**Kick-off: six-axis packaging robot arm with vacuum gripper**

Our dealers equip small bottling lines. They need a six-axis robot arm that lifts sets of bottles off a conveyor and puts them into cases. Their own fitters install and service it, far from our works. We plan 1,500 a year.

What it must do:
- Carry 12 kg, gripper included, at 1,440 mm from the base's axis to the wrist centre.
- Lift 16 bottles at once, four by four at 70 mm pitch, up to 0.4 kg each, and place them within 1 mm. A missing bottle must not drop the others.
- Reach joint speeds, from base to flange, of 260, 230, 260, 470, 470 and 700 degrees a second. The base turns at least 150 degrees each way.
- Hold load moments at the wrist of 20 N m across it and 9 N m about the flange's axis.
- Take the tool's lines inside the forearm and wrist, with a clear way of at least 45 mm.

What it must fit:
- Our pedestal: 300 mm square, four M16 on a 260 mm square. Robot and gripper together weigh 165 kg at most.
- Our cabinet: 200 V, 1.5 kW on average. The cell supplies air at 5 bar.
- Splashes and dust to IP54. ISO 10218-1 applies.

Service: two shifts a day, with moving cables that last four years. Greasing is done with the robot bolted down, and the main cable set is renewed as one unit.

Money: a works cost of €14,000 without the cabinet, and €150,000 for all tooling. We are a machining and assembly works. We cut spur gears, but have no bevel gear generator.

## Design

## What 12 kg at full stretch asks of each joint

The worst holding case is the arm stretched out level. The load alone gives 12 × 9.81 × 1.385 m = 163 N m at the shoulder. With the links it comes to about 475 N m, and to 165 N m at the elbow. The swivel holds no weight, but must turn an estimated 65 kg m²; 1,000 N m brings that to full speed in 0.3 s.

| Axis | Needs, N m | Rated / peak, N m | Reduction | Motor at full speed / limit, rpm |
|---|---|---|---|---|
| Swivel | acceleration only | 360 / 1,000 | 111.6 | 4,840 / 5,000 |
| Shoulder | 475 | 500 / 1,250 | 111.6 | 4,280 / 4,500 |
| Elbow | 165 | 245 / 610 | 101.2 | 4,390 / 5,000 |
| Roll | 20 | 34 / 110 | 30 × 48/19 = 75.8 | 5,940 / 6,000 |
| Bend | 20, plus the wrist's weight | 24 / 51 | 81 × 30/32 = 75.9 | 5,950 / 6,000 |
| Twist | 9 | 10 / 30 | 4.5 × 1.5 × 91/15 = 41 | 4,780, or 5,130 while the bend turns at full speed too / 6,000 |

The shoulder has only 5 % in hand, so full load at full reach is a passing pose, not a resting one. Its brake holds 19.6 × 111.6 = 2,190 N m.

The three main joints get cycloidal reducers with their own main bearings. Swivel and shoulder share one reducer size, and swivel and elbow share one motor. The cost aim decides that: fewer kinds of bought unit, in larger lots.

## Keeping the middle of the forearm free

| Choice | Alternative | Why it loses | Taken |
|---|---|---|---|
| Wrist drives | Bend and twist motors at the elbow, with nested tubes | Round a 45 mm way, each tube needs large-bore bevels that we must buy | Two 40 mm square motors above the passage, with belts |
| Roll motor | Parallel to the forearm, on a spur pair | Its 132 mm body points back beside the hose entry | Crosswise, on a bevel pair |
| Shoulder | Two cheeks | A second bearing, and a second seat to line up | One cheek |
| Links | Permanent moulds | Ten castings share €150,000, and the main links need several cores | Sand casting |

One cheek is enough because the shoulder's main bearing takes 1,660 N m of tilt, and the swivel's whole peak is 1,000 N m.

## Base and turret: weight that no joint lifts

The swivel's bearing sees the shoulder's peak plus the arm's weight ahead of the axis: 1,250 + 59 kg × 9.81 × 0.155 m = 1,340 N m, against 1,660. The rest is for the arm's inertia forces, which act 0.3 m above that bearing; hard moves of both joints together are to be tested. Base and turret are iron, which is cheap and stiff; the mass limit allows it here, where no joint lifts it.

The swivel range is ±170 degrees. A steel stop is screwed into the base, and a lug of the turret presses a buffer on it. At the drive's peak, 1,000 N m / 0.165 m = 6.1 kN acts 11.5 mm above the foot of a 50 × 14 mm nose: 43 MPa. A crash at speed bends the nose, and a fitter renews it. At full speed, though, ½ × 65 × 4.54² = 670 J would lay it almost flat and let the lug past. The stop must be sized for that, with longer buffers, a stouter nose and a cast lug that outlasts it; the range has 20 degrees to spare each way.

## An arm that also carries the cables

The lower arm's middle is about 105 × 68 mm, with a cable channel inside. It lies outside the hubs' plane, so the harness passes the shoulder and enters the arm without a side step. An 11 mm wall closes the channel to a box, since the load hangs beside the beam and twists it. Even 1,250 N m gives only about 14 MPa in bending; stiffness sets the section.

Shoulder and elbow stop on polyurethane buffers 1.5 degrees past their range. The elbow's are 20 mm thick: they take the forearm's estimated 111 J at full speed with about 23 kN. The motor's rotor, 1.7 kg and 70 mm across, brings ½ × 0.001 × 460² = 106 J more, so they must grow too. The shoulder's are half as thick, yet at full speed and reach the load alone brings ½ × 12 × (1.385 × 4.01)² = 185 J; they must grow to stop the whole arm, which costs some of the shoulder's range.

## A hollow roll joint and a hollow wrist

The roll joint's strain-wave reducer has a hollow shaft. A guide tube of 50 mm bore keeps tool lines off its fast input.

The bend belt drives a second strain-wave set in the right side of the wrist body. The twist belt drives a stem on the bend axis, then bevels, an offset pinion and a ring gear round the flange.

The spur mesh has 0.1 mm of play at 36.4 mm radius. That would be 0.4 mm at the corner bottles, a large share of the 1 mm. So the ring gear is split, and four springs of 46 N at 30.7 mm take up the play to 5.7 N m. Above that it returns.

## Sixteen bottles, some of them missing

Four cross rails carry 16 cups of 25 mm. Each holds about 17 N, to be measured on the bottles' tops. A 0.4 kg bottle lifted at 1 g needs 7.8 N, and swung loads ask for twice that, 15.7 N; 20 mm cups would hold only 11 N. Where the tops are too small for 25 mm, 20 mm cups go on and must lift at 0.3 g, which asks for 2 × 0.4 × 9.81 × 1.3 = 10.2 N. Full swivel speed at full reach pulls a corner bottle with 0.4 × 1.59 × 4.54² = 13 N sideways. With bottles on, the controller therefore keeps sideways acceleration to 4.5 m/s², which is 96 degrees a second for that bottle. At an assumed friction of 0.5 that asks for 2 × 0.4 × (9.81 + 4.5 / 0.5) = 15 N; 20 mm cups allow only 1.5 m/s². Both limits are for level moves: with a lift at 1 g at the same time, 25 mm cups would need 2 × 0.4 × (2 × 9.81 + 4.5 / 0.5) = 22.9 N. The controller must therefore not speed up a lift and a swing together. A flow valve on each stem shuts when its cup finds no bottle. A twin ejector feeds the rows, with a vacuum switch on each circuit. Bottles weigh 6.4 kg and the gripper about 4 kg.

## Cables through six moving joints

The harness rolls in a U round the base's column, rises through the turret, crosses the shoulder in a cloth boot and follows the arm to a bay at the elbow. Six plug pairs there part it from the elbow motor's, roll motor's and wrist's leads. The wrist's leads lie in a loose coil round the roll shaft. Air lines climb outside the arm, pass through the roll axis, leave the forearm and hang in loops to the gripper. Only the vacuum switches' cord goes on through the hollow wrist.

## Materials and processes at 1,500 a year

| Pieces | Material | Process |
|---|---|---|
| Base; turret | cast iron; ductile iron | sand cast, milled |
| Lower arm, elbow housing, forearm, wrist body, roll gear case, elbow and fork covers | aluminium A356 | sand cast, milled |
| Input pinions, ring gear halves, offset pinion shaft | 16MnCr5 | turned, hobbed, case-hardened, ground |
| Roll shaft, guide tube, trunnion, swivel motor plate | C45 | turned; running lands ground |
| Tool flange | 42CrMo4 | turned, ground |
| Driven pulleys | 7075-T6 | turned, grooves milled |
| Connector plate, deck, plug guard | S235 | laser-cut; guard bent |
| Brackets, wrist motor plates, thin covers | DC01 | laser-cut; brackets bent |
| Swivel stop | S235 | milled from bar |
| Bearing retainer | 6061-T6 | laser-cut, bored |
| Gripper rails; plate and adapter | 6063-T6; 6061-T6 | sawn profile; laser-cut, turned |
| Pick stems | brass | turned |

The main links have 1 degree of outside draft, and milled cast faces 2 mm of stock. Motors, reducers, bearings, seals, belts, cups and ejector are bought. So are both bevel pairs, as lapped sets: a generator does not fit into €150,000 beside the patterns.

## Building and greasing it

1. Fit stop and swivel reducer to the base, and lay the harness in the open drum.
2. Tie the harness to the hanging turret, lower the turret, and fit its motor. Props must carry it, with the hoist left on, while hands are below, here and at each cable change.
3. Add the shoulder drive, lower arm and elbow housing.
4. Fit the roll unit, with the wrist harness already wound on it, then the forearm.
5. Fit the bench-built wrist, then motors and belts. Slotted plates tension these.
6. Close the covers and add the tested gripper.

Each gear room except the bend reducer's has a grease inlet and an outlet that can be reached with the robot bolted down.

## Check against the brief

Six changes are still to be worked out, and the model doesn't have them: stronger stops on the swivel, the shoulder and the elbow, a gland round the harness in the turret's floor, the air lines' way through the wrist, and grease ports for the bend reducer. Release waits for all of them.

| Target | Verdict |
|---|---|
| 12 kg at 1,440 mm | Met with the gripper hanging down: 155 + 614 + 670.5 = 1,440 mm; shoulder at an estimated 475 of 500 N m at most. Links 8 % heavier would use that up, so they have to be weighed, and lightened if they exceed it. With the flange facing forward, the bend's 24 N m let the load's centre lie only 90 mm ahead of it |
| 16 bottles, 0.4 kg each | Met by pitch, 70 mm, and by weight, about 10.4 of 12 kg; grip too weak at full speed and reach, so the controller slows loaded moves, and the dealers have yet to be asked whether that pace will do; friction on the bottles' tops and other fast moves to be tested |
| Missing bottles | To be tested |
| Placing within 1 mm | To be tested |
| Joint speeds | Met within motor limits |
| Base ±150 degrees | Met: ±170 |
| Wrist moments 20 and 9 N m | Met: 24 against 20 and about 1 for the wrist's own weight; 10 against 9 |
| Tool's lines inside, clear way 45 mm | Met by the bare robot: 50 mm. Missed with our gripper: its air lines pass outside the wrist. Its adapter leaves 45.5 mm, as two dowels place the gripper; a 46 mm spigot would narrow the way to 40. The air lines must go through the wrist; their run from there past the gripper's rows to the ejector has to be worked out, and their life is to be tested |
| Pedestal | Met: the foot is 300 mm square, with four 18 mm holes on a 260 mm square; the sockets behind the base overhang it by 108 mm |
| 165 kg | Estimated 135 kg; a tenth more still passes; to be weighed |
| 200 V; 1.5 kW average | Voltage met; power to be measured, as motor ratings add up to 3.6 kW |
| Air at 5 bar | To be tested: the lines through the arm take some of the 5 bar, so the ejector is one rated at 4 bar, which may use more air |
| IP54 | Missed: a V-ring seals the base's rim, and its drains are filter plugs, but the harness's way up through the turret's floor is open, with only a deck above it. It needs a gland; the harness slants there, so a straight run has to be worked out first. Then to be tested |
| ISO 10218-1 | Missed: there are hard stops on three axes, but all three are too weak and have to be sized for a crash at full speed; assessment to be done |
| Cables four years | To be tested, above all the coil round the roll shaft |
| Greasing bolted down | Met except at the bend reducer, which has no grease ports and must be opened; it has to be given an inlet and an outlet |
| Cable set as one unit | Met, but the turret must be lifted |
| €14,000; €150,000 tooling | Not costed; sand patterns, iron, shared drives and bought bevels serve them, but both sums have to be worked out at 1,500 a year before release |

The gripper meets the forearm near 124 degrees of bend at the drawn twist, and sooner at others, so the cell must limit the wrist's ranges. After a full-speed crash at the elbow, its stop rib needs inspection.

design.py (build123d, millimetres) builds the pieces and their assembly, and ends with product, the parts list, where each made piece names the folder of its shop programs. Its other words: bodies: what moves as one, the first standing still; joins: how the copies of a body hold; joints: a tree, each at 0 in the pose drawn; couples: gears, screws, belts and cables; springs: their two ends; cables: drawn only; order: each copy with the way it comes from, and how far; show: about six seconds of the product at work; stands: false if it is held, hung or bolted down; mounted: what a wall, door or bench holds; yearly: how many are made in a year; spec: the ratings, loads, sizes and flows of such a product; drives: what moves each axis; tools: tool points with their payload; harnesses: wires and cables with their ends, holds and runs, cut to length; tolerances: datums, sizes and fits that matter, by piece. Part 1 of 5:

FILE: design.py
"""Six-axis packaging robot, 12 kg at 1,440 mm, with a hollow wrist and a vacuum gripper for bottles.

Each link is drawn in its own frame: x forward, y to the robot's left, z up with the arm upright and the forearm level.
"""

import math
from collections import defaultdict, namedtuple
from contextlib import contextmanager

from build123d import *


X, Y, Z, ORIGIN = Vector(1, 0, 0), Vector(0, 1, 0), Vector(0, 0, 1), Vector(0, 0, 0)
CUT = Mode.SUBTRACT

# ---- Axes
SHOULDER_X, SHOULDER_Z, ARM_LENGTH, ROLL_Z, FOREARM_LENGTH, FLANGE_X = 155, 450, 614, 200, 640, 100
POSE = dict(swivel=0, shoulder=3, elbow=-31, roll=0, bend=-56, twist=-20)
RANGE = dict(swivel=(-170, 170), shoulder=(-90, 155), elbow=(-85, 150), roll=(-200, 200), bend=(-150, 150), twist=(-455, 455))

# ---- Shop practice
STOCK, SKIM = 2, 0.4  # left on cast faces that are milled, and that are ground
DRAFT = 1  # degrees from the parting on the outside of a casting, and twice that in its pockets
LEAD = 0.5  # lead-in chamfer of seats and pilots
FIT = 0.03  # play of a pilot: taken off its diameter, or added to the seat of a bought ring
TIGHT = 0.01  # a small bearing's seat is H7 on this much under size, which makes it K7
EASY = 0.12  # more play at the wide pilots on which no gear mesh depends
SEAL_GRIP = 0.25  # by which a lip seal (ISO 6194) is sold over the size of its seat
SEAL_RAMP = 25  # degrees of the cone that leads a shaft into its lip seal (ISO 6194)
CLAMP_GAP = 0.1  # by which a clamped bearing ring stands out of its seat
PITCH = {3: 0.5, 4: 0.7, 5: 0.8, 6: 1, 8: 1.25, 10: 1.5, 12: 1.75}
CLEAR = {3: 3.4, 4: 4.5, 5: 5.5, 6: 6.6, 8: 9, 10: 11, 16: 18}
CAP_HEAD = {3: (5.5, 2.5), 4: (7, 3), 5: (8.5, 4), 6: (10, 5), 8: (13, 6), 10: (16, 8)}  # ISO 4762: head, key

# Machined features. Points lie on the finished face where the cut starts; "over" is metal that stands above it.
Flat = namedtuple("Flat", "name at size cutter over", defaults=[63, STOCK + 1])
Bore = namedtuple("Bore", "name at d depth fit through over lead", defaults=[False, False, 0, LEAD])
Drill = namedtuple("Drill", "name spots d depth")
Sink = namedtuple("Sink", "name spots d over")
Tap = namedtuple("Tap", "name spots d depth pitch", defaults=[None])
Ream = namedtuple("Ream", "name spots d depth")


def across(axis):
    """The two directions in which outlines and angles about an axis are given."""
    return (Y, Z) if axis.X else (X, Z) if axis.Y else (X, Y)


def ray(axis, angle):
    u, v = across(axis)
    return u * math.cos(math.radians(angle)) + v * math.sin(math.radians(angle))


def spaced(count, start=0):
    return [start + 360 * k / count for k in range(count)]


def circle(centre, axis, d, angles):
    return [Vector(centre) + ray(axis, a) * (d / 2) for a in angles]


def on(axis, level, points):
    """Points of an outline, set in the plane across that axis."""
    u, v = across(axis)
    return [axis * level + u * p[0] + v * p[1] for p in points]


def moved(spots, by):
    return [Vector(s) + by for s in spots]


def rect(u0, u1, v0, v1, r=0):
    return [(u0, v0, r), (u1, v0, r), (u1, v1, r), (u0, v1, r)]


def square(side, r=0, u=0, v=0):
    return rect(u - side / 2, u + side / 2, v - side / 2, v + side / 2, r)


def inset(corners, by):
    """A counter-clockwise outline of (u, v, radius), moved inward."""
    out = []
    for before, (u, v, r), after in zip(corners[-1:] + corners, corners, corners[1:] + corners):
        a, b = (Vector(u, v) - Vector(before[:2])).normalized(), (Vector(after[:2]) - Vector(u, v)).normalized()
        p = Vector(u, v) + Z.cross(a + b) * (by / (1 + a.dot(b)))
        out.append((p.X, p.Y, max(r - by * math.copysign(1, a.cross(b).Z), 1)))
    return out


def about(centre, points):
    return [(centre[0] + u, centre[1] + v) for u, v in points]


def socket_screws(socket):
    return [(u, v * socket.screws / 2) for u in (-16, 16) for v in (-1, 1)]


def belt_centres(belt):
    r1, r2 = (n * BELT_PITCH / math.tau for n in (belt.driven, belt.driver))
    c = belt.teeth * BELT_PITCH / 2
    for _ in range(8):
        a = math.asin((r1 - r2) / c)
        c = (belt.teeth * BELT_PITCH - r1 * (math.pi + 2 * a) - r2 * (math.pi - 2 * a)) / (2 * math.cos(a))
    return c


# ---- Bought drives
Motor = namedtuple("Motor", "side flange pcd bolt spigot spigot_h shaft reach key stator brake cap hand", defaults=[1])
MAIN_MOTOR = Motor(130, 12, 145, 8, 110, 6, 19, 40, 6, 72, 40, 38)  # swivel and elbow
SHOULDER_MOTOR = MAIN_MOTOR._replace(stator=114, hand=-1)
ROLL_MOTOR = Motor(60, 6, 70, 5, 50, 3, 14, 30, 5, 72, 36, 24)
WRIST_MOTOR = Motor(40, 7, 46, 4, 30, 2.5, 8, 22, 0, 48, 26, 18)
CORNERS = spaced(4, 45)
Cycloid = namedtuple("Cycloid", "flange body pcd bolt carrier carrier_pcd carrier_bolt pinion planet")
LARGE = Cycloid(159, 134, 147, 6, 112, 84, 10, 19, 53)  # swivel and shoulder
SMALL = Cycloid(133, 112, 123, 5, 92, 70, 8, 17, 43)  # elbow
PINS = 40  # ring pins of the cycloidal stage
CASE_FLANGE, CASE_SEAT, CASE_END, PINION_END, GREASE_ROOM = 24, 44, 54, 64, 76  # from the carrier's face
MOTOR_TO_CARRIER, SCREW_WELL = 34, 18
CARRIER_ANGLES = [a + b for a in spaced(3, 60) for b in (-26, 0, 26)]
PINION_HUB, PINION_SEAL = 30, (30, 47, 7)
PLUG = 10  # grease plugs DIN 906 M10 x 1

# ---- Base
FOOT, FOOT_H, ANCHORS = 300, 22, on(Z, 22, square(260))  # four M16 on a 260 square
BASE_PARTING = 20
DRUM_D, DRUM_WALL, DRUM_H, COLUMN_D, BASE_FLOOR = 288, 8, 177.5, 166, 20
DRAINS = circle(Z * BASE_FLOOR, Z, 220, (25, 90, 270, 335))  # they also hold the casting for milling
FOOT_RECESS, BOX_SILL, BOX_DRAIN = 4, 28, Vector(-185, 0, 6)  # the drum drains into the recess and out by a channel behind, past the connector box
V_RING_Z = 172
SWIVEL_MOTOR_Z = 212
SWIVEL_CARRIER_Z = SWIVEL_MOTOR_Z - MOTOR_TO_CARRIER
COLUMN_TOP = Z * (SWIVEL_CARRIER_Z - CASE_SEAT)
PANEL_X, PANEL_T, PANEL = -225, 4, rect(-100, 100, 6, 152, 14)  # connector box
PANEL_SCREWS = [(y, z) for y in (-91, 91) for z in (18, 79, 140)]
# The swivel stop's foot is sunk in the base. A lug of the turret presses a buffer on its nose, which bends in a crash at speed and is then renewed
STOP_AT, STOP_FOOT, STOP_NOSE, STOP_H = Vector(-177, 0, 146), (50, 96, 10), 14, 30
STOP_SCREWS = [Vector(-12, y, STOP_FOOT[2]) for y in (-36, 36)]
SWIVEL_PAD, SWIVEL_PAD_R, SWIVEL_PAD_Z, OVERTRAVEL = (22, 16, 6), 165, 167.5, 1.5
GREASE_WAY = ray(Z, 240)  # the swivel is greased through a bridge from the drum's side, and vents through the motor plate
GREASE_INLET, GREASE_OUTLET = GREASE_WAY * (DRUM_D / 2 + 3) + Z * 108, Vector(73, 0, -MOTOR_TO_CARRIER)
# The harness crosses the swivel in a U that rolls round the column, in a spiral guard between two glide tapes. Two ties hold each of its ends
LOOP_R, LOOP_Z, LOOP_ANGLES, LOOP_FACING, TAPE_T, TAPE_ARC = 118, (41, 156), (125, 145), (120, 145), 0.5, (-108, 138)
BASE_TIES, EARTH_AT = circle(Z * (BASE_FLOOR + 3), Z, 2 * LOOP_R + 4, LOOP_ANGLES), ray(Z, 200) * 112 + Z * (BASE_FLOOR + 3)

# ---- Turret
SHOULDER = Vector(SHOULDER_X, 0, SHOULDER_Z)
MOTOR_Y = 15  # faces of the shoulder and elbow motors
CARRIER_Y = MOTOR_Y - MOTOR_TO_CARRIER
TUB_D, TUB_Z, TUB_FLOOR, TUB_TOP, TUB_WALL = 348, 178, 190, 245, 9
SEAL_FACE, TUB_DRAINS, RISER_HOLE = TUB_Z + STOCK, circle(Z * TUB_Z, Z, 312, (100, 248)), rect(-141, -114, -36, 36, 13)
LIFT_WAYS, LIFT_Z = [ray(Z, a) for a in (48, 180, -48)], 216  # three M12 for hoist rings, round the folded robot's centre of mass
HOOD = [(236, 171, -171, 171), (300, 160, -158, 171), (345, 132, -120, 162), (378, 96, -75, 138), (402, 50, -35, 98)]  # z, half length, right, left
HOOD_MOUTH = [(-200, 230), (-32, 230), (-8, 330, 150), (57, 430), (-200, 430)]  # the hood is open behind
CHEEK_Y, CHEEK_R = -45, 94
CHEEK = [(100, 184, 6), (160, 184, 6), (249, 430, 90), (249, 544, CHEEK_R - 2), (61, 544, CHEEK_R - 2), (61, 436, 60), (88, 370, 40)]
LEG_HOLLOW, LEG_Y = [(80, 214), (150, 214, 8), (200, 348, 12), (80, 348)], (CHEEK_Y + 11, MOTOR_Y - 13)  # the cheek's leg is cored
PLATE_HUB, PLATE_D, PLATE_SEAT = 168, 208, 188  # swivel motor plate
PLATE_SCREWS = circle(Z * PLATE_SEAT, Z, 190, spaced(12, 15))
DECK_X, DECK_T, DECK_SCREWS = -72, 4, circle(Z * TUB_TOP, Z, 328, (122, 151, 180, 209, 238))
OUTLET_Y, OUTLET = -204, [(-44, 186, 22), (80, 186, 22), (100, 252, 12), (62, 312, 12), (-44, 312, 14)]
OUTLET_SCREWS, OUTLET_WINDOW = [(-33, 197), (70, 196), (-35, 303), (30, 304)], rect(-24, 22, 200, 262, 10)
SLEEVE_Y, BOOT_D, TIE_Y = -168, 44, -138  # the plane and size of the harness's cloth boots, and the faces its brackets stand on
MOUTH, MOUTH_ANGLE = Vector(79, SLEEVE_Y, 285), 32
OUTLET_WALL, AIR_UNIONS, UNION_ANGLE = 10, on(Y, TIE_Y, [(-14, 290), (4, 274)]), 222
UNION_D, UNION_DEPTH, UNION_REACH, INLET_D, INLET_REACH = 14, 11, 20, 10, 10
OUTLET_TIE = Vector(48, TIE_Y, 277)
UNDER_TIES, FLOOR_TIES = circle(Z * SEAL_FACE, Z, 2 * LOOP_R + 4, LOOP_ANGLES), [ray(Z, a) * r + Z * (TUB_FLOOR + 3) for a, r in ((220, 130), (128, 136))]
# End stops: a rib of the lower arm presses a buffer flat against a cast lug. Radius of the rib's inner edge, its angle on the arm, its thickness,
# the face that the lugs stand on, the buffer's thickness, and a lug's tail (outward, and back from the buffer)
Stop = namedtuple("Stop", "radius angle rib face turns buffer tail")
ARM_PAD, STOP_WIDTH, LUG_H = (20, 24), 22, 29
SHOULDER_STOP = Stop(88, 116, 26, CHEEK_Y, RANGE["shoulder"], 10, [(22, 10, 6), (-6, 42, 4), (-15, 32, 3)])
# Grease is pressed in beside each main pinion, behind its seal, and leaves by the lower arm's hub when it has passed the whole reducer
INLET_Y, SHOULDER_INLET, ELBOW_INLET = -14.5, (X, CHEEK_R), (ray(Y, 240), 81.6)  # the plane of the inlets, and for each its way and radius
CHEEK_HOLES = [(188, 346), (188, 330)]
GUARD_X, GUARD_H, GUARD_Y, GUARD_ROOF, GUARD_FOOT = -100, 74, (50, 122, 172), 52, 26
GUARD_T, GUARD_SCREWS, GUARD_RELIEF = 3, [(-117, 62), (-117, 104)], (16, 32)
THIN = 1.5  # sheet of the cable brackets; all sheet is bent on a radius of its thickness

# ---- Lower arm
ELBOW = Z * ARM_LENGTH
ARM_SEAT_Y, ARM_FACE_Y, ARM_COVER_T = CARRIER_Y - CASE_SEAT, -198, 2
ARM_GATE = Vector(0, -88, -84)  # the land that is left of the ingate, on the parting
BEAM = [(-25, -52, 52, -114, -80, 15), (10, -68, 60, -126, -76, 20), (50, -88, 46, -156, -78, 24), (95, -101, 20, -186, -100, 24), (145, -105, 4, -196, -124, 22), (210, -105, 0, -196, -130, 20),
        (360, -102, -2, -196, -130, 20), (425, -98, 3, -196, -126, 21), (480, -89, 15, -184, -106, 24), (545, -74, 42, -149, -76, 24), (614, -63, 63, -123, -68, 24)]  # z, back, front, outside, inside, corner
CHANNEL = [(-40, 10, 5), (28, 10, 5), (-20, 135, 150), (-17, 440, 200), (32, 590, 5), (-34, 590, 5), (-82, 450, 200), (-85, 120, 150)]
CHANNEL_FLOOR = [(-210, 0), (-113, 0), (-113, 60, 40), (TIE_Y, 118, 30), (TIE_Y, 462, 60), (-106, 545, 14), (-128, 574, 10), (-128, 600), (-210, 600)]  # y, z
ARM_COVER = [(-98, 130, 8), (-4, 142, 8), (-5, 300, 500), (-1, 428, 8), (-97, 434, 8), (-101, 200, 300)]
ARM_COVER_SCREWS = [(-11, 154), (-12, 216), (-9, 418), (-89, 424), (-93, 200), (-91, 140)]
ARM_WINDOWS, ARM_BOSSES = [(-54, 352), (-54, 279)], [(-12, 418), (-88, 430), (-94, 199), (-15, 227)]
ARM_TIES = on(Y, TIE_Y, [(-42, 165), (-40, 405)])
ARM_BRIDGE, BRIDGE_T, BRIDGE_ARCHES = rect(-90, -12, 150, 420), 11, [(-52, 146), (-49, 424)]  # a wall under the cover closes the channel to a box
ARM_HOLES, COVER_HOLES = [(-88, 306), (-17, 204)], [(x, z) for x in (-70, -28) for z in (160, 178, 412)]
HUB_LANDS, HUB_BOSSES = (26, -46), [ray(Y, a) for a in (100, 170)]
HUB_HOLES = circle(Y * -106, Y, 150, (-46, -62, -78))
HUB_ANGLES = [start + 10 * k for start in (-32, 172) for k in range(8)]
HUB_SCREWS = circle(Y * -96, Y, LARGE.pcd, HUB_ANGLES)
ARM_PLUGS = [Vector(-12, -107, -54), Vector(14, -117, -24), Vector(0, -126, ARM_LENGTH + 22), Vector(-22, -126, ARM_LENGTH)]
STRAP_Z, STRAP = 209.5, [(-101.6, -200.1, 1), (-3.8, -200.1, 1), (0.1, -178, 5), (0.7, -129.9, 20), (-101, -129.9, 20), (-115.4, -175, 5), (-115.4, -189, 5)]
MARK_PADS = [(-54, 122, -56), (-28, 484, -50)]  # x, z and face of the pads for the zero marks

# ---- Elbow housing and roll drive
ROLL = Z * ROLL_Z
WEB_Y = -33
WEB = [(-74, -78, 62), (58, -78, 70), (256, 116, 10), (256, 170, 10), (138, 170, 10), (138, 122, 12), (96, 76, 40), (-74, 76, 14)]
WEB_HOLLOW = [(76, -42, 8), (236, 112, 8), (236, 150, 8), (150, 150, 8), (150, 120, 8), (102, 66, 20), (76, 66, 8)]
BARREL_X, NECK_X, BARREL_D, NECK_D = 134, 268, 158, 148
BAY_Y, BAY = -135, rect(138, 264, 114, 272, 42)
BAY_SCREWS = [(144, 200), (154, 255), (248, 255), (258, 190), (248, 131)]
SNOUT, SNOUT_ANGLE = Vector(128, -165, 112), 40
SNOUT_TIE = Vector(158, BAY_Y, 124)
# A gland of closed-cell EPDM sponge shuts the snout round the harness. It lies between a lip and a rib of the cover, which squeezes it against the housing
SNOUT_R, GLAND_AT, GLAND_T, GLAND_SQUEEZE, GLAND_BORE, GLAND_LIP = 28, 11, 10, 3, 10, 4
GLAND_HOLE = (8, -1)
BAY_DRAINS, BAY_DRAIN_WAY = [Vector(93.4, -10, -43.6), Vector(252.5, -90, 125.5)], ray(Y, -45)  # at the low corners of the web's hollow and of the bay
BAY_TIE = Vector(168, -84, 200)
CORE_HOLE, CORE_COVER_D = Vector(120, MOTOR_Y, 36), 64
CORE_SCREWS = circle(CORE_HOLE, Y, 52, (20, 200))
ELBOW_LEAD, ROLL_LEAD = Vector(91, MOTOR_Y, -10), Vector(135, -106, 158)  # grommets of the motor leads
LEAD_HOLE, ELBOW_LEAD_HOLE, WRIST_LEAD_R = 15, 20, 39  # the bay's plugs pass these holes, and slit grommets then close them
TOOL_SOCKET = Vector(135, -79, 153)  # for the gripper's signals
# The elbow's two lugs meet back to back in one rib, on a hump of the web. A buffer takes the forearm's 111 J at full speed in 11 mm, with about 23 kN
ELBOW_STOP = Stop(74, -111, 34, WEB_Y, RANGE["elbow"], 20, [(22, 10, 10)])
STOP_ROOT = [(15, 60, 3), (108, 60, 3), (108, 66, 3), (44, 109, 20), (17, 107, 8)]
MOUNT_Z, MOUNT_HOLES = 284, [(158, -40), (158, 40)]  # equipment face, 10 kg
ROLL_MOTOR_AT = Vector(103, -74, ROLL_Z)
GEARCASE_X, GEARCASE_SCREW_X = 70, 116
GEARCASE_SCREWS = circle(ROLL + X * BARREL_X, X, 148, (0, 45, 90, 135, 225, 315))
GEARCASE_DOWELS = circle(ROLL + X * BARREL_X, X, 146, (67, 250))
GEARCASE_PLUGS = circle(ROLL + X * 86, X, 110, (-33, 250))
ROLL_UNIT_D, ROLL_PILOT, ROLL_INPUT_X, ROLL_CASE_X, ROLL_SEAT_X, ROLL_OUTPUT_X = 134, 110, 137, 142, 174, 184
ROLL_CASE_PCD, ROLL_OUTPUT_PCD, ROLL_WHEEL_PCD, ROLL_SHAFT_PCD = 122, 74, 79, 80
PASSAGE, GUIDE_D = 50, 54  # the clear way through axes 4 and 6
NECK_BEARING, NECK_SEAL, NECK_SEAT_X, FOREARM_PILOT = (100, 116, 8), (100, 118, 7), 252, 96
NECK_FLOAT, NECK_JOURNAL, NECK_LAND = 0.5, 100.03, 99.9  # the bearing is pressed on the shaft, clear of the seal's land, and floats in the housing, whose shoulder strips it off when the shaft is drawn
TUBE_SEAL, GUIDE_SEAL_X, GUIDE_END, GUIDE_GRIP = (GUIDE_D, 64, 5), 73, 200, 0.05  # the guide tube is pressed into the roll shaft, so its seal runs at 0.2 m/s
WHEEL_SPIGOT, BEVEL_SHIM = 62, 0.5
ROLL_SHAFT_END, ROLL_DISC_X = 273, 249
FOREARM_ANGLES = spaced(10, 90)[1:]  # the wrist leads take the tenth place
Bevel = namedtuple("Bevel", "module pinion wheel face backlash spiral", defaults=[0])  # backlash in the mesh, as it is set by shims
# At 470 deg/s the roll motor turns 5,940 rpm, and its spiral bevels run at 8.9 m/s in semi-fluid grease, NLGI 00
ROLL_BEVEL, ROLL_RATIO = Bevel(1.5, 19, 48, 7, 0.12, 35), 30
TWIST_BEVEL = Bevel(1.25, 14, 21, 5.5, 0.03)

# ---- Forearm, about the wrist centre
FOREARM_BACK, FOREARM_WALL_X = NECK_X + 2 - FOREARM_LENGTH, -357
FORK = [(-364, -50, 14), (-334, -56, 20), (-290, 4, 50), (-205, 6, 200), (-43, -33, 30), (-22, -50, 48), (50, -50, 50), (50, 39, 49), (-185, 95, 250), (-342, 105, 26), (-364, 64, 20)]
COVER_GRIP, COVER_WALL = 6.5, 4
FORK_RIM, FORK_SIDE, FORK_GAP, PRONG_Y, MOTOR_BAY_Y, TUNNEL_Y, CROTCH_X = 68, 80, 56, 60, 50, 46, -197
FORK_SCREWS = [(-356, 20), (-341, -45), (-215, 12), (-148, -4), (-82, -24), (-40, 55), (-115, 73), (-195, 89), (-300, 96)]
FORK_PORTS = [(-335, -25), (-199, 19)]  # they hold the casting for milling, take the leak test, and are then plugged
TIE_MOUNT, TIE_MOUNT_AT = (19, 5), Vector(-292, 0, 26)  # holds the gripper's cord under the roof of the fork
FORK_BOSSES = on(Z, 93, [(-160, 58), (-160, -58)])
Belt = namedtuple("Belt", "teeth driver driven angle")
BELT_PITCH, BELT_W, BELT_Y, BELT_LAND, BELT_BACK, GROOVE_W, GROOVE_DEPTH = 3, 9, 68, 0.38, 0.8, 2, 1.3  # HTD 3M
BEND_BELT, TWIST_BELT = Belt(190, 32, 30, 163.8), Belt(260, 16, 72, 168.1)
BEND_MOTOR_AT = ray(Y, BEND_BELT.angle) * belt_centres(BEND_BELT) - Y * MOTOR_BAY_Y
TWIST_MOTOR_AT = ray(Y, TWIST_BELT.angle) * belt_centres(TWIST_BELT) + Y * MOTOR_BAY_Y
SLIDE_T, SLIDE_SLOTS = 3, [(-14, 33), (20, 33), (32, -10)]  # wrist motor plate: toward the other motor, downward
BEND_ANGLES = [BEND_BELT.angle + a for a in (0, 72, 108, 144, 180, 216, 252, 288)]  # the belt passes between these screws
BEND_OUTPUT_PCD, BEND_CASE_PCD, BEND_INPUT_PCD = 44, 62, 13
INPUT_BEARING, TAIL_BEARING, TAIL_Y = (20, 32, 7), (8, 16, 5), 29  # the bend reducer's input runs between these two
INPUT_Y = PRONG_Y - INPUT_BEARING[2]
TRUNNION_PCD, TRUNNION_PILOT, TRUNNION_END = 49, 40, 68.4
TRUNNION_GAP, JACK_ANGLES = 1.15, (90, 270)  # the trunnion slides in its bearing, sealed by an O-ring, and two M3 threads jack it out of the fork

# ---- Wrist
EAR_IN, EAR_OUT, EAR_R = 25, 55, 42
EAR = [(-EAR_R, -EAR_R, EAR_R), (14, -EAR_R, 60), (74, -16, 8), (74, 16, 8), (14, EAR_R, 60), (-EAR_R, EAR_R, EAR_R - 1)]
HEAD_D, HEAD_X, HEAD_FACE, GEAR_FLOOR, RETAINER_T = 109, 43, 84, 52, 8
HEAD_PCD, HEAD_ANGLES, LOBE_D = 113, (45, 90, 135, 225, 270, 315), 13
BEND_UNIT_D, BEND_SEAT_Y = 70, 33
FLANGE_BEARING, SUPPORT_BEARING, STEM_BEARING, SHAFT_BEARING = (70, 100, 13), (35, 47, 7), (12, 24, 10), (8, 19, 6)
NEEDLE_BEARING_BORE = 10  # shaft diameter, inside the needles
NEEDLE_BEARING_OD = 14  # outside diameter, once pressed in
NEEDLE_BEARING_L = 10  # width
NEEDLE_BEARING_NEEDLE = 1.5  # needle diameter
NEEDLE_BEARING_N = 17  # needles
NEEDLE_BEARING_WALL = 0.5  # cup wall
NEEDLE_GRIP = 0.03  # the cup takes its size from a seat this much under size, R6
SUPPORT_GRIP = 0.03  # the support bearing's outer ring turns with the wrist, so its seat is P7
WRIST_PLUGS = circle(X * GEAR_FLOOR, X, 80, (90, 270))
BEVEL_PLUGS = [(way, Y * 38 + way * EAR_R) for way in (Z, -Z)]  # the bevels' room is greased from one side, and vents at the other
EAR_BOSSES = on(Z, 41, [(30, 38), (30, -38)])
HEAD_PAD, HEAD_PAD_HOLES = rect(50, 70, 34, 45, 3), on(Z, 48, [(55, 39.5), (65, 39.5)])
FLANGE_SEAL = (76, 90, 7)
SPUR_MODULE, SPUR_PINION, SPUR_RING, SPUR_SHIFT, BACKLASH = 0.8, 15, 91, 0.25, 0.05
OFFSET_Y = SPUR_MODULE * (SPUR_PINION + SPUR_RING) / 2
RING_X, RING_W, RING_PCD, RING_ANGLES, RING_HEADS, CLAMP_T = 58, 11, 62, spaced(8, 22.5), 3.2, 2
# The ring gear is split. Its narrow half is wound on by one tooth against four springs, and holds the pinion's other flanks with 5.7 N m
TAKE_UP_X, SPRING_R, SPRING_POCKET = 54, 30.7, (5.6, 12.6, 2.4)
Spring = namedtuple("Spring", "wire outer coils free fitted")
GEAR_SPRING = Spring(0.9, 4.6, 8, 13.3, 10.5)  # 46 N
GEAR_CLIP, CLIP_GROOVE = (52.8, 58, 0.9), 1
WHEEL_FACE, WHEEL_HUB_END, SHAFT_SEAT_X, SHAFT_FLAT, END_CAP = 7, 14, 24.5, 3.5, (20, 4)  # along the offset shaft
STEM_Y, MESH_SHIM, STEM_SPACER, STEM_HEX = 57, 0.4, 2, 9  # along the bevel pinion's stem
TOOL_SPIGOT, TOOL_PCD, TOOL_PIN_ANGLE = 62, 56, 22.5

# ---- Gripper, under the flange's face
ADAPTER_H, TOP_T, FRAME_W, FRAME_L = 10, 5, 440, 270
ADAPTER_BORE, ADAPTER_GRIP = 45.5, 5.5  # two dowels locate the gripper, so placed that it goes on one way only, and four screws between its rows hold it
GRIPPER_SCREWS, GRIPPER_DOWELS = circle(Z * -ADAPTER_H, Z, 72, (67.5, 112.5, 247.5, 292.5)), on(Z, -ADAPTER_H, [(37, 0), (-36, 8)])
SIDE_RAIL, CROSS_RAIL, SLOT = (25, 50), 20, 6
RAIL_SINK, RAIL_WASHER = 6, (5.3, 10, 1)  # the rows' screws are sunk past the slot; at 5 kN their washers press the rail's solid core with 91 MPa
SIDE_Y, SIDE_TOP = (FRAME_W - SIDE_RAIL[0]) / 2, -ADAPTER_H - TOP_T
CROSS_TOP = SIDE_TOP - SIDE_RAIL[1]
HEAD_PITCH = 70
HEADS = [(k - 1.5) * HEAD_PITCH for k in range(4)]
TOP_SCREWS = [(x, y) for y in (-SIDE_Y, SIDE_Y) for x in (-110, 0, 110)]
STEM_HEAD, STEM_LENGTH, CUP_H, TEE_H, TEE_REACH = 4, 27, 21, 11, 17
VALVE_H = 10  # a flow valve on each stem shuts when its cup finds no bottle
SWITCH_ROWS, SWITCH_L, SWITCH_TIE = (2, 3), 26, Vector(-10, -54, SIDE_TOP)  # a vacuum switch at the far end of each of the two circuits
EJECTOR_AT, EJECTOR_SCREWS = Vector(0, FRAME_W / 2, SIDE_TOP - 37.5), (-35, 15)

# ---- Connector plate, seen from inside: u to the right, v up
Socket = namedtuple("Socket", "at window screws contacts")  # heavy-duty housings of sizes 24 B and 10 B; contacts: (diameter, points)
HEAVY_PINS, LIGHT_PINS = [(8 * u - 8, 14.6 * v - 36.5) for v in range(4) for u in range(3)], [(4.5 * u - 11.25, v) for v in (19, 25, 33.6, 39.6) for u in range(6)]
POWER_SOCKET = Socket((58, 79), 112, 130, [(4, HEAVY_PINS + [(0, 50)]), (1.8, LIGHT_PINS)])
SIGNAL_SOCKET = Socket((-58, 79), 65, 83, [(1.8, [(4.5 * u - 11.25, 7 * v - 21) for v in range(7) for u in range(6)])])
BOARD_AT, BOARD, BOARD_T, BOARD_HOLES, STANDOFF_H = (0, 98), (64, 66), 1.6, [(u, v) for u in (-27, 27) for v in (-28, 28)], 8
BATTERY_AT, BATTERY_SCREWS, AIR_INLETS = (0, 44), (-31, 31), [(-46, 23.5), (-68, 23.5)]
BRACKET_W, BRACKET_FOOT, BRACKET_X, BRACKET_H, BRACKET_SLOTS = 18, 8, 14, 34, (12, 28)
TIE_SLOT = rect(-3, 3, -1.25, 1.25, 1)


# ======== Features. Those with a mode act on the part that is being built.

def rounded(corners):
    """The sketch of an outline of (u, v) or (u, v, radius)."""
    edges, ends = [], []
    for before, here, after in zip(corners[-1:] + corners, corners, corners[1:] + corners):
        p, r = Vector(here[:2]), here[2] if len(here) > 2 else 0
        a, b = (Vector(before[:2]) - p).normalized(), (Vector(after[:2]) - p).normalized()
        half = math.radians(a.get_angle(b)) / 2
        ends.append((p + a * (r / math.tan(half)), p + b * (r / math.tan(half))))
        if r:
            edges.append(Edge.make_three_point_arc(ends[-1][0], p + (a + b).normalized() * (r / math.sin(half) - r), ends[-1][1]))
    edges += [Edge.make_line(a[1], b[0]) for a, b in zip(ends, ends[1:] + ends) if (a[1] - b[0]).length > 1e-6]
    return Face(Wire(edges))


def sketch(corners, axis, level):
    u, v = across(axis)
    return Plane(axis * level, u, u.cross(v)) * rounded(corners)


def prism(corners, axis, start, end, edge=(0, 0), draft=0):
    """An outline extruded along an axis, with a radius on the edges at its start and its end."""
    way = axis * (end - start)
    body = Solid.extrude(sketch(corners, axis, start), way)
    if draft:
        body = body.draft([f for f in body.faces() if abs(f.normal_at().dot(axis)) < 0.5], Plane(axis * start, z_dir=way), draft)
    for level, r in zip((start, end), edge):
        if r:
            body = body.fillet(r, [e for e in body.edges() if abs((e @ 0.5).dot(axis) - level) < 1e-4])
    return body


def pad(corners, axis, start, end, edge=(0, 0), mode=Mode.ADD, draft=0):
    add(prism(corners, axis, start, end, edge, draft), mode=mode, clean=False)


def parted(corners, axis, low, high, edge=(0, 0), parting=0):
    """An outline on the parting of the mould, which narrows to both its ends."""
    for end, r in zip((low, high), edge):
        pad(corners, axis, parting, end, (0, r), draft=DRAFT)


def lean(height):
    return height * math.tan(math.radians(DRAFT))


def pocket(corners, axis, start, end, edge=(0, 0), draft=0):
    pad(corners, axis, start, end, edge, CUT, draft)


def bosses(spots, way, d, length, mode=Mode.ADD):
    add([Solid.make_cylinder(d / 2, length, Plane(Vector(s), z_dir=way)) for s in spots], mode=mode, clean=False)


def holes(spots, way, d, depth):
    bosses(spots, way, d, depth, CUT)


def spun(profile, at=ORIGIN, way=Z):
    """The solid of a half section (radius, height, corner radius) about an axis."""
    return place(at, way) * Solid.revolve(Plane.XZ * rounded(profile), 360, Axis.Z)


def turn(profile, at=ORIGIN, way=Z, mode=Mode.ADD):
    add(spun(profile, at, way), mode=mode, clean=False)


def place(at=ORIGIN, way=Z, x=None):
    return Plane(origin=Vector(at), x_dir=across(way)[0] if x is None else x, z_dir=way).location


def hexagon(flats):
    return [(p.X, p.Y) for p in circle(ORIGIN, Z, flats / math.cos(math.pi / 6), spaced(6))]


def eased(rows, count):
    """Rows at even steps of their first number, on curves that never overshoot the given ones."""
    rates = [[(v - u) / (b[0] - a[0]) for u, v in zip(a, b)] for a, b in zip(rows, rows[1:])]
    slopes = [rates[0], *([2 * p * q / (p + q) if p * q > 0 else 0 for p, q in zip(a, b)] for a, b in zip(rates, rates[1:])), rates[-1]]
    for i in range(count):
        s = rows[0][0] + (rows[-1][0] - rows[0][0]) * i / (count - 1)
        k = max(j for j in range(len(rows) - 1) if rows[j][0] <= s)
        h = rows[k + 1][0] - rows[k][0]
        t = (s - rows[k][0]) / h
        yield [(1 + 2 * t) * (1 - t) ** 2 * a + t * (1 - t) ** 2 * h * p + t * t * (3 - 2 * t) * b + t * t * (t - 1) * h * q for a, b, p, q in zip(rows[k], rows[k + 1], slopes[k], slopes[k + 1])]


def loft_section(z, x0, x1, y0, y1, r, drafted):
    s, edges = lean(y1 - y0) / 2 * drafted, []
    corners = on(Z, z, [(x0 + s, y0), (x1 - s, y0), (x1 + s, y1), (x0 - s, y1)])
    for before, p, after in zip(corners[-1:] + corners, corners, corners[1:] + corners):
        a, b = (before - p).normalized() * r, (after - p).normalized() * r
        edges += [Edge.make_bezier(p + a, p + a * 0.45, p + b * 0.45, p + b), Edge.make_line(p + b, after - b)]
    return Wire(edges)


def sculpt(rows, count, drafted=False):
    """A loft along z through rounded sections (z, x0, x1, y0, y1, radius)."""
    add(Solid.make_loft([loft_section(*row, drafted) for row in eased(rows, count)]), clean=False)


def pilot_hole(feature):
    """Diameter and full depth of the drilled hole of a feature."""
    if isinstance(feature, Tap):
        pitch = feature.pitch or PITCH[feature.d]
        return round(feature.d - pitch + 0.01, 1), feature.depth + 2 * pitch
    return (round(feature.d - 0.2, 1), feature.depth + 1) if isinstance(feature, Ream) else (feature.d, feature.depth)


def drill_point(d):
    return d / 2 * math.tan(math.radians(20))


def cutter_bodies(up, f):
    """What the tool of a machined feature takes away."""
    if isinstance(f, Flat):
        (u, v), (w, h) = (Vector(f.at).dot(a) for a in across(up)), f.size
        return [Solid.extrude(sketch(rect(u - w / 2, u + w / 2, v - h / 2, v + h / 2, f.cutter / 2 * (f.cutter <= 20)), up, up.dot(Vector(f.at))), up * f.over)]
    if isinstance(f, Bore):
        r, c = f.d / 2, f.lead * f.fit
        return [spun([(0, -f.depth), (r, -f.depth), *([(r, -c)] if c else []), (r + c, f.over), (0, f.over)], f.at, up)]
    if isinstance(f, Sink):
        return [Solid.make_cylinder(f.d / 2, f.over, Plane(Vector(s), z_dir=up)) for s in f.spots]
    d, depth = pilot_hole(f)
    step = [(d / 2, -f.depth), (f.d / 2, -f.depth)] if d < f.d else []
    return [spun([(0, -depth - drill_point(d)), (d / 2, -depth), *step, (f.d / 2, 0), (0, 0)], s, up) for s in f.spots]


def machine(sides):
    """Cuts the faces, then the seats, then the holes of all sides (the direction it faces, its features)."""
    for kinds in (Flat, (Bore, Sink), (Drill, Tap, Ream)):
        if bodies := [body for up, features in sides for f in features if isinstance(f, kinds) for body in cutter_bodies(up, f)]:
            add(bodies, mode=CUT, clean=kinds is not Flat)


Turned = namedtuple("Turned", "outside inside", defaults=[None])


def steps(start, *lands, bore=False, lead=LEAD):
    """A turned contour from its start through lands (diameter, end), with a chamfer on each outer corner."""
    way, points, z = 1 if bore else -1, [], start
    for k, (d, end) in enumerate(lands):
        free = [(d >= 10 or not bore) and (j not in range(len(lands)) or way * (lands[j][0] - d) > 2 * lead) for j in (k - 1, k + 1)]
        points += [(d / 2 + way * lead, z), (d / 2, z + lead)] if free[0] else [(d / 2, z)]
        points += [(d / 2, end - lead), (d / 2 + way * lead, end)] if free[1] else [(d / 2, end)]
        z = end
    return points


def ramp(d, z, drop, way=1):
    """The cone at the start (way 1) or end (way -1) of a seal's land, by which its diameter drops."""
    return [((d - drop) / 2, z), (d / 2, z + way * round(drop / 2 / math.tan(math.radians(SEAL_RAMP)), 1))][::way]


def half_section(shape):
    inside = shape.inside or [(0, shape.outside[0][1]), (0, shape.outside[-1][1])]
    return Plane.XZ * rounded(shape.outside + inside[::-1])


def flank(module, teeth, shift=0.0, backlash=BACKLASH, addendum=1.0):
    """Radius and half angle of a 20 degree involute tooth: at the root, and at three places from there to the tip."""
    r, pressure = module * teeth / 2, math.radians(20)
    base, root, tip = r * math.cos(pressure), r + module * (shift - 1.25), r + module * (shift + addendum)
    involute = lambda a: math.tan(a) - a
    thick = (math.pi / 2 + 2 * shift * math.tan(pressure) - backlash / module) / teeth + involute(pressure)
    low = max(base, root)
    return [(q, thick - involute(math.acos(min(base / q, 1)))) for q in (root, low, (low + tip) / 2, tip)]


def gear_sketch(module, teeth, level, shift=0.0, addendum=1.0):
    """Spur teeth, the first of them on +x."""
    side, edges = flank(module, teeth, shift, addendum=addendum), []
    spot = lambda k, hand, i: ray(Z, 360 * k / teeth + hand * math.degrees(side[i][1])) * side[i][0] + Z * level
    for k in range(teeth):
        for hand in (-1, 1):
            edges.append(Edge.make_three_point_arc(*(spot(k, hand, i) for i in (1, 2, 3))))
            if side[0][0] < side[1][0]:
                edges.append(Edge.make_line(spot(k, hand, 0), spot(k, hand, 1)))
        edges += [Edge.make_line(spot(k, -1, 3), spot(k, 1, 3)), Edge.make_line(spot(k, 1, 0), spot(k + 1, -1, 0))]
    return Face(Wire(edges))


def bevel_teeth(pair, teeth, back, rim=None):
    """A straight bevel gear with its apex at the origin and its back on z = back; rim trims its tips."""
    mate = pair.pinion + pair.wheel - teeth
    cone, reach = math.atan2(teeth, mate), pair.module * math.hypot(teeth, mate) / 2
    virtual = teeth / math.cos(cone)
    side = [(cone + math.atan((q - pair.module * virtual / 2) / reach), math.degrees(a) / math.cos(cone)) for q, a in sorted(set(flank(pair.module, virtual, backlash=pair.backlash / 2)))]
    star = [ray(Z, 360 * k / teeth + hand * a) * math.tan(slope) + Z for k in range(teeth) for hand in (-1, 1) for slope, a in side[::-hand]]
    spot = lambda along, slope: (along / math.cos(slope - cone) * math.sin(slope), along / math.cos(slope - cone) * math.cos(slope))
    low, high = side[0][0] - 0.01, side[-1][0] + 0.01
    toe, heel = spot(reach - pair.face, low), spot(reach, low)
    add(Solid.make_loft([Wire.make_polygon([p * z for p in star]) for z in (spot(reach - pair.face, high)[1] - 0.5, back + 0.5)], ruled=True))
    turn([(0, toe[1]), toe, spot(reach - pair.face, high), spot(reach, high), heel, (heel[0], back), (0, back)], mode=Mode.INTERSECT)
    if rim:
        bosses([ORIGIN], Z, rim, back + 1, Mode.INTERSECT)


def spiral_teeth(pair, teeth, back, hand):
    """A spiral bevel gear with its apex at the origin and its back on z = back; in the middle of the face a tooth lies on +x."""
    mate = pair.pinion + pair.wheel - teeth
    cone, reach = math.atan2(teeth, mate), pair.module * math.hypot(teeth, mate) / 2
    virtual, along, normal = teeth / math.cos(cone), Vector(math.sin(cone), 0, math.cos(cone)), Vector(math.cos(cone), 0, -math.sin(cone))
    side = flank(pair.module, virtual, backlash=pair.backlash / 2, addendum=1.3)

    def gap(far):
        left, right = ([(along * reach + normal * (q * math.cos(math.pi / virtual - a) - pair.module * virtual / 2) + Y * (s * q * math.sin(math.pi / virtual - a))) * (far / reach)
                        for q, a in (side[0], *side[2:])] for s in (1, -1))
        outline = Wire([Edge.make_three_point_arc(*left), Edge.make_line(left[2], right[2]), Edge.make_three_point_arc(*right[::-1]), Edge.make_line(right[0], left[0])])
        return Rot(0, 0, hand * math.degrees(math.tan(math.radians(pair.spiral)) * math.log(far / (reach - pair.face / 2)) / math.sin(cone))) * outline

    toe, toe_tip, heel_tip, heel = ((p.X, p.Z) for p in ((along * reach + normal * (h * pair.module)) * (far / reach) for far, h in ((reach - pair.face, -1.5), (reach - pair.face, 1), (reach, 1), (reach, -1.5))))
    turn([(0, toe[1]), toe, toe_tip, heel_tip, heel, (heel[0], back), (0, back)])
    cutter = Solid.make_loft([gap(reach + 0.5 - (pair.face + 1) * k / 3) for k in range(4)])
    add([Rot(0, 0, a) * cutter for a in spaced(teeth, 180 / teeth)], mode=CUT, clean=False)


# ======== Castings. Each is drawn as it is poured, with its stock, and then machined side by side.

def motor_seat(at, up, unit):
    """A main motor's face: its pilot, the well for the carrier's screws, and the seat of the pinion's seal."""
    well = at - up * SCREW_WELL
    return [Bore("motor pilot", at, MAIN_MOTOR.spigot, 7, fit=True),
            Bore("screw well", at - up * 7, unit.carrier_pcd + 20, SCREW_WELL - 7),
            Bore("seal seat", well, PINION_SEAL[1], PINION_SEAL[2], fit=True),
            Bore("pinion passage", well - up * PINION_SEAL[2], PINION_HUB + 6, 12, through=True),
            Tap("motor screws", circle(at, up, MAIN_MOTOR.pcd, CORNERS), MAIN_MOTOR.bolt, 21),
            Drill("carrier screws", circle(well, up, unit.carrier_pcd, CARRIER_ANGLES), CLEAR[unit.carrier_bolt], 19)]


def reducer_seat(at, up, unit):
    return [Bore("reducer face", at + up * STOCK, unit.flange + 12, STOCK, over=1),
            Bore("case pilot", at, unit.body + EASY, 12, fit=True),
            Bore("grease room", at - up * 12, unit.body - 3, GREASE_ROOM - CASE_SEAT - 12)]


def radial(centre, angle, corners, hand=1):
    """An outline (outward, sideways, radius) along a ray from a crosswise axis."""
    spots = [centre + ray(Y, angle) * a + ray(Y, angle + 90) * (hand * b) for a, b, _ in corners]
    return [(p.X, p.Z, r) for p, (_, _, r) in zip(spots, corners)]


def stop_ends(stop):
    """Where the arm's rib stands when it meets each buffer, and on which of its sides that lies."""
    return [(stop.angle - turned + hand * OVERTRAVEL, hand) for turned, hand in zip(stop.turns, (1, -1))]


def lug_outline(centre, stop, angle, hand):
    return radial(centre, angle, [(stop.radius + a, stop.rib / 2 + stop.buffer + b, r) for a, b, r in [(0, 0, 1), (STOP_WIDTH, 0, 1), *stop.tail]], hand)[::hand]


def stop_lug(outline, stop):
    add(prism(inset(outline, lean(buffer_y(stop))), Y, 0, stop.face - LUG_H, draft=DRAFT))


def buffer_y(stop):
    return stop.face - LUG_H + 1 + ARM_PAD[1] / 2


def grease_inlet(centre, way, r):
    at = centre + Y * INLET_Y + way * r
    return way, [Tap("grease inlet", [at + way * 0.5], PLUG, 11, 1), Drill("grease way", [at], 6, r - PINION_HUB / 2 - 2)]


BASE_SIDES = [
    (-Z, [Flat("foot", ORIGIN, (FOOT + 6, FOOT + 6)),
          Flat("datum edge", (0, -FOOT / 2 - 11.5, FOOT_H), (110, 24), 20, FOOT_H + 3),
          Drill("anchor holes", on(Z, 0, square(260)), CLEAR[16], FOOT_H + 4),
          Ream("locating holes", on(Z, 0, [(138, -92), (138, 92)]), 12, FOOT_H + 3),
          Tap("drain of the connector box", [BOX_DRAIN], PLUG, 9, 1),
          Tap("cable brackets and earth screw", moved([*BASE_TIES, EARTH_AT], Z * (FOOT_RECESS - EARTH_AT.Z)), 5, 24)]),
    (Z, [*reducer_seat(COLUMN_TOP, Z, LARGE),
         Flat("stop pocket", STOP_AT, (STOP_FOOT[0] + 9, STOP_FOOT[1] + 0.1), 8, STOP_FOOT[2] + 1),
         Sink("anchor faces", ANCHORS, 32, 4),
         Sink("bare face for the earth lead", [EARTH_AT], 24, 4),
         Tap("reducer screws", circle(COLUMN_TOP, Z, LARGE.pcd, spaced(16)), LARGE.bolt, 17),
         Tap("stop screws", moved(STOP_SCREWS, STOP_AT - Z * STOP_FOOT[2]), 10, 18)])]
BASE_JIG = [(Z, [Tap("drains", DRAINS, PLUG, BASE_FLOOR - 3, 1)]), (-X, [Tap("plate screws", on(X, PANEL_X, PANEL_SCREWS), 5, 11)]),
            (GREASE_WAY, [Tap("grease inlet", [GREASE_INLET + GREASE_WAY * 0.5], PLUG, 11, 1), Drill("grease way", [GREASE_INLET], 8, 84)])]


def base_casting():
    r = DRUM_D / 2
    with BuildPart() as base:
        parted(square(FOOT, 20), Z, -STOCK, FOOT_H + 1.6, (0, 3), BASE_PARTING)
        turn([(0, 10), (r + 5.3, 10), (r + 5, FOOT_H + 2), (r + 1.7, FOOT_H + 6, 6), (r - 1, DRUM_H, 1), (0, DRUM_H)])  # drum
        pad([(y + math.copysign(lean(PANEL[2][1] - z), y), z, c) for y, z, c in PANEL], X, PANEL_X - SKIM, -90)  # connector box
        pad([(-14, 155, 3), (-9, 129, 3), (9, 129, 3), (14, 155, 3)], X, r - 6, r + 12, edge=(0, 2))  # pad for the zero mark
        turn([(COLUMN_D / 2, BASE_FLOOR, 5), (r - DRUM_WALL - 1, BASE_FLOOR, 11), (r - DRUM_WALL, DRUM_H + 1), (0, DRUM_H + 1),
              (0, COLUMN_TOP.Z + STOCK), (COLUMN_D / 2 - 1, COLUMN_TOP.Z + STOCK)], mode=CUT)  # room for the slack loop
        turn([(0, -STOCK), (130, -STOCK), (129, FOOT_RECESS, 3), (71, FOOT_RECESS, 5), (70, 90, 8), (0, 90)], mode=CUT)
        pocket(rect(-10, 10, -STOCK - 4, FOOT_RECESS, 3), X, -FOOT / 2, -120)
        pocket(rect(-83, 83, 15, 137, 6), X, PANEL_X - SKIM, PANEL_X + 25)
        (u, v), half = POWER_SOCKET.at, POWER_SOCKET.screws / 2 + 3.5
        pocket(rect(u - 21, u + 21, v - half, v + half, 3), X, PANEL_X - SKIM, PANEL_X + 3)  # room for the tips of the socket's screws
        pocket(rect(-83, 83, BOX_SILL, 137, 6), X, PANEL_X + 25, -100)
        with BuildPart(mode=CUT):
            pad(inset(PANEL, 7), X, PANEL_X + 15, -100, edge=(4, 0))
            holes([ORIGIN], Z, DRUM_D + 12, DRUM_H)
        bosses([*BASE_TIES, EARTH_AT + Z * STOCK], -Z, 22, 7)
        pad(rect(-216, -137, -60, 60, 6), Z, 137, STOP_AT.Z + STOP_FOOT[2], edge=(0, 2), draft=DRAFT)  # abutment of the stop
        bosses(moved(STOP_SCREWS, STOP_AT), -Z, 20, 36)
        bosses([GREASE_INLET], -GREASE_WAY, 20, 70)
        add(place(x=GREASE_WAY) * prism(rect(r - 6, r + 4.5, -11.4, 11.4, 3), Z, FOOT_H, GREASE_INLET.Z, draft=DRAFT))  # the boss runs down to the foot, so that it draws
    return base.part


def make_base():
    with BuildPart() as base:
        add(base_casting())
        pocket(inset(PANEL, -4), X, PANEL_X - 1, PANEL_X)
        machine(BASE_SIDES + BASE_JIG)
    return base.part


TURRET_SIDES = [
    (-Z, [Bore("seal face", Z * TUB_Z, 304, STOCK),
          Bore("plate seat", Z * SEAL_FACE, PLATE_D + 2, PLATE_SEAT - SEAL_FACE),
          Bore("plate pilot", Z * PLATE_SEAT, PLATE_HUB, 21, fit=True, through=True),
          Drill("drains", TUB_DRAINS, 6, 16),
          Tap("plate screws", PLATE_SCREWS, 8, 23),
          Tap("cable brackets", [*UNDER_TIES, *moved(FLOOR_TIES, Z * (SEAL_FACE - FLOOR_TIES[0].Z))], 5, 15)]),
    (Y, [Bore("motor face", SHOULDER + Y * (MOTOR_Y + STOCK), 172, STOCK, over=1), *motor_seat(SHOULDER + Y * MOTOR_Y, Y, LARGE)]),
    (-Y, [Flat("outlet face", (28, OUTLET_Y, 252), (150, 140)),
          Bore("reducer well", SHOULDER + Y * CHEEK_Y, LARGE.flange + 5, CARRIER_Y - 4 - CHEEK_Y),
          Bore("carrier pilot", SHOULDER + Y * (CARRIER_Y - 4), LARGE.carrier, 4, fit=True),
          Tap("switch holes", on(Y, CHEEK_Y - 3, CHEEK_HOLES), 5, 9),
          Tap("cover screws", on(Y, OUTLET_Y, OUTLET_SCREWS), 5, 12),
          Drill("air unions", AIR_UNIONS, UNION_D + 0.5, OUTLET_WALL + 1),
          Tap("cable bracket", [OUTLET_TIE], 5, 12)]),
    (Z, [Flat("deck", (-130, 0, TUB_TOP), (120, 380), 20),
         Flat("stub of the ingate", (-TUB_D / 2 - 13, 0, LIFT_Z - 14), (24, 50), 20, 28),
         Tap("deck screws", DECK_SCREWS, 5, 11)])]
TURRET_JIG = [grease_inlet(SHOULDER, *SHOULDER_INLET), (Z, [Tap("equipment holes", on(Z, 546, [(128, 1), (160, 1)]), 5, 9)]),
              *((way, [Tap("hoist ring", [way * (TUB_D / 2 + 1) + Z * LIFT_Z], 12, 21)]) for way in LIFT_WAYS)]


def hood(wall):
    rows = [(z - wall * (k / 4) ** 2, x - wall, (y0 + y1) / 2, (y1 - y0) / 2 - wall) for k, (z, x, y0, y1) in enumerate(HOOD)]
    return Solid.make_loft([Wire([Edge.make_spline([(p.X * a, y + p.Y * b, z) for p in circle(ORIGIN, Z, 2, spaced(16, 180))], periodic=True, parameters=list(range(17)))]) for z, a, y, b in rows])

def turret_casting():
    r = TUB_D / 2
    with BuildPart() as turret:
        add(hood(0))
        add(hood(9), mode=CUT)
        pocket(HOOD_MOUTH, Y, -200, 200)
        holes([Z * 300], Z, 172, 120)
        holes([(22, 74, 345)], Z, 68, 70)
        holes([SHOULDER], Y, 178, 170)
        turn([(0, TUB_Z), (r, TUB_Z, 22), (r, TUB_TOP - 0.5), (r - 6, TUB_TOP + STOCK), (r - TUB_WALL, TUB_TOP + STOCK), (r - TUB_WALL - 1, TUB_FLOOR, 10),
              (113, TUB_FLOOR, 3), (110, PLATE_SEAT + 20, 3), (0, PLATE_SEAT + 20)])  # tub
        bosses(moved(DECK_SCREWS, Z * STOCK), -Z, 17, 58)
        bosses(FLOOR_TIES, -Z, 22, 5)
        parted(CHEEK, Y, CHEEK_Y, MOTOR_Y - 2, edge=(4, 4))
        turn([(0, 0), (84.5, 0), (84, MOTOR_Y + STOCK), (0, MOTOR_Y + STOCK)], SHOULDER, Y)
        for ends in stop_ends(SHOULDER_STOP):
            stop_lug(lug_outline(SHOULDER, SHOULDER_STOP, *ends), SHOULDER_STOP)
        pad(rect(179, 197, 320, 356, 5), Y, CHEEK_Y - 3, CHEEK_Y, edge=(1.5, 0))
        pad([(225, 500, 2), (243, 478, 2), (252, 492, 3), (241, 508, 3)], Y, CHEEK_Y + 3, CHEEK_Y + 22, edge=(1.5, 1.5))  # boss on the cheek's rim
        for way in LIFT_WAYS:
            turn([(0, 0), (14, 0), (18, 3), (14, 5), (14, 22), (0, 22)], way * (r + 1) + Z * LIFT_Z, -way)
            add(place(x=way) * prism(rect(r - 21.8, r - 8, -14.8, 14.8), Z, TUB_FLOOR - 1, LIFT_Z, draft=DRAFT))
        pocket(LEG_HOLLOW, Y, *LEG_Y)
        pad([(92, 510, 2), (126, 530, 2), (112, 560, 4), (88, 547, 4)], Y, CHEEK_Y + 2, CHEEK_Y + 20, edge=(1.5, 1.5))  # fin for the zero mark
        pad(rect(118, 170, 520, 546, 5), Y, -10, MOTOR_Y - 3, edge=(3, 3))
        pad(inset(OUTLET, lean(OUTLET_Y - TIE_Y - OUTLET_WALL)), Y, TIE_Y + OUTLET_WALL, OUTLET_Y - STOCK, edge=(5, 0), draft=DRAFT)  # cable outlet
        pocket(inset(OUTLET, 8), Y, OUTLET_Y - STOCK, TIE_Y)
        bosses(on(Y, OUTLET_Y - STOCK, OUTLET_SCREWS), Y, 14, 70)
        pocket(OUTLET_WINDOW, Y, TIE_Y - 1, TIE_Y + 14)
        pocket(radial(MOUTH, MOUTH_ANGLE, rect(-14, 14, -28, 28)), Y, OUTLET_Y - STOCK, TIE_Y - 2)
        pad(inset(RISER_HOLE, -5), Z, TUB_FLOOR - 1, TUB_FLOOR + 8, edge=(0, 2))  # the harness rises inside a kerb, under the deck
        pocket(RISER_HOLE, Z, TUB_Z - 1, TUB_FLOOR + 9)
        nose = 180 - RANGE["swivel"][1] - OVERTRAVEL
        inner, outer = (ray(Z, nose) * (SWIVEL_PAD_R + s * SWIVEL_PAD[0] / 2) + ray(Z, nose - 90) * (STOP_NOSE / 2 + SWIVEL_PAD[2]) for s in (-1, 1))
        pad([(inner.X, -inner.Y, 1), (outer.X, -outer.Y, 1), (outer.X, outer.Y, 1), (inner.X, inner.Y, 1)], Z, SWIVEL_PAD_Z - SWIVEL_PAD[1] / 2, 204)  # stop lug
    return turret.part


def make_turret():
    with BuildPart() as turret:
        add(turret_casting())
        machine(TURRET_SIDES + TURRET_JIG)
    return turret.part


ARM_SIDES = [
    (Y, [*reducer_seat(Y * ARM_SEAT_Y, Y, LARGE), *reducer_seat(ELBOW + Y * ARM_SEAT_Y, Y, SMALL),
         Flat("stub of the ingate", ARM_GATE - (0, 12, 12), (64, 24), 20, 26),
         Drill("shoulder screws", circle(Y * ARM_SEAT_Y, Y, LARGE.pcd, HUB_ANGLES), CLEAR[LARGE.bolt], 34),
         Tap("elbow screws", circle(ELBOW + Y * ARM_SEAT_Y, Y, SMALL.pcd, spaced(16)), SMALL.bolt, 12),
         Tap("zero mark holes", [(x + dx, y, z) for x, z, y in MARK_PADS for dx in (-10, 10)], 4, 8),
         Tap("equipment bosses", on(Y, -122, ARM_BOSSES), 6, 9),
         Tap("equipment holes", on(Y, -129, ARM_HOLES), 6, 11)]),
    (-Y, [Flat("cover face", (-51, ARM_FACE_Y, 282), (108, 312)),
          Sink("shoulder screw heads", HUB_SCREWS, 11, 52),
          Sink("plug faces", ARM_PLUGS, 15, 94),
          Tap("cover screws", on(Y, ARM_FACE_Y, ARM_COVER_SCREWS), 5, 12)])]
ARM_JIG = [(-Y, [Tap("cable brackets", ARM_TIES, 5, 15)]), (-Y, [Tap("grease ports", ARM_PLUGS, PLUG, 15, 1), Tap("holes for a switch cam", HUB_HOLES, 5, 11)]),
           *((way, [Tap("equipment boss", [ELBOW + Y * ARM_GATE.Y + way * 75], 6, 10)]) for way in HUB_BOSSES)]
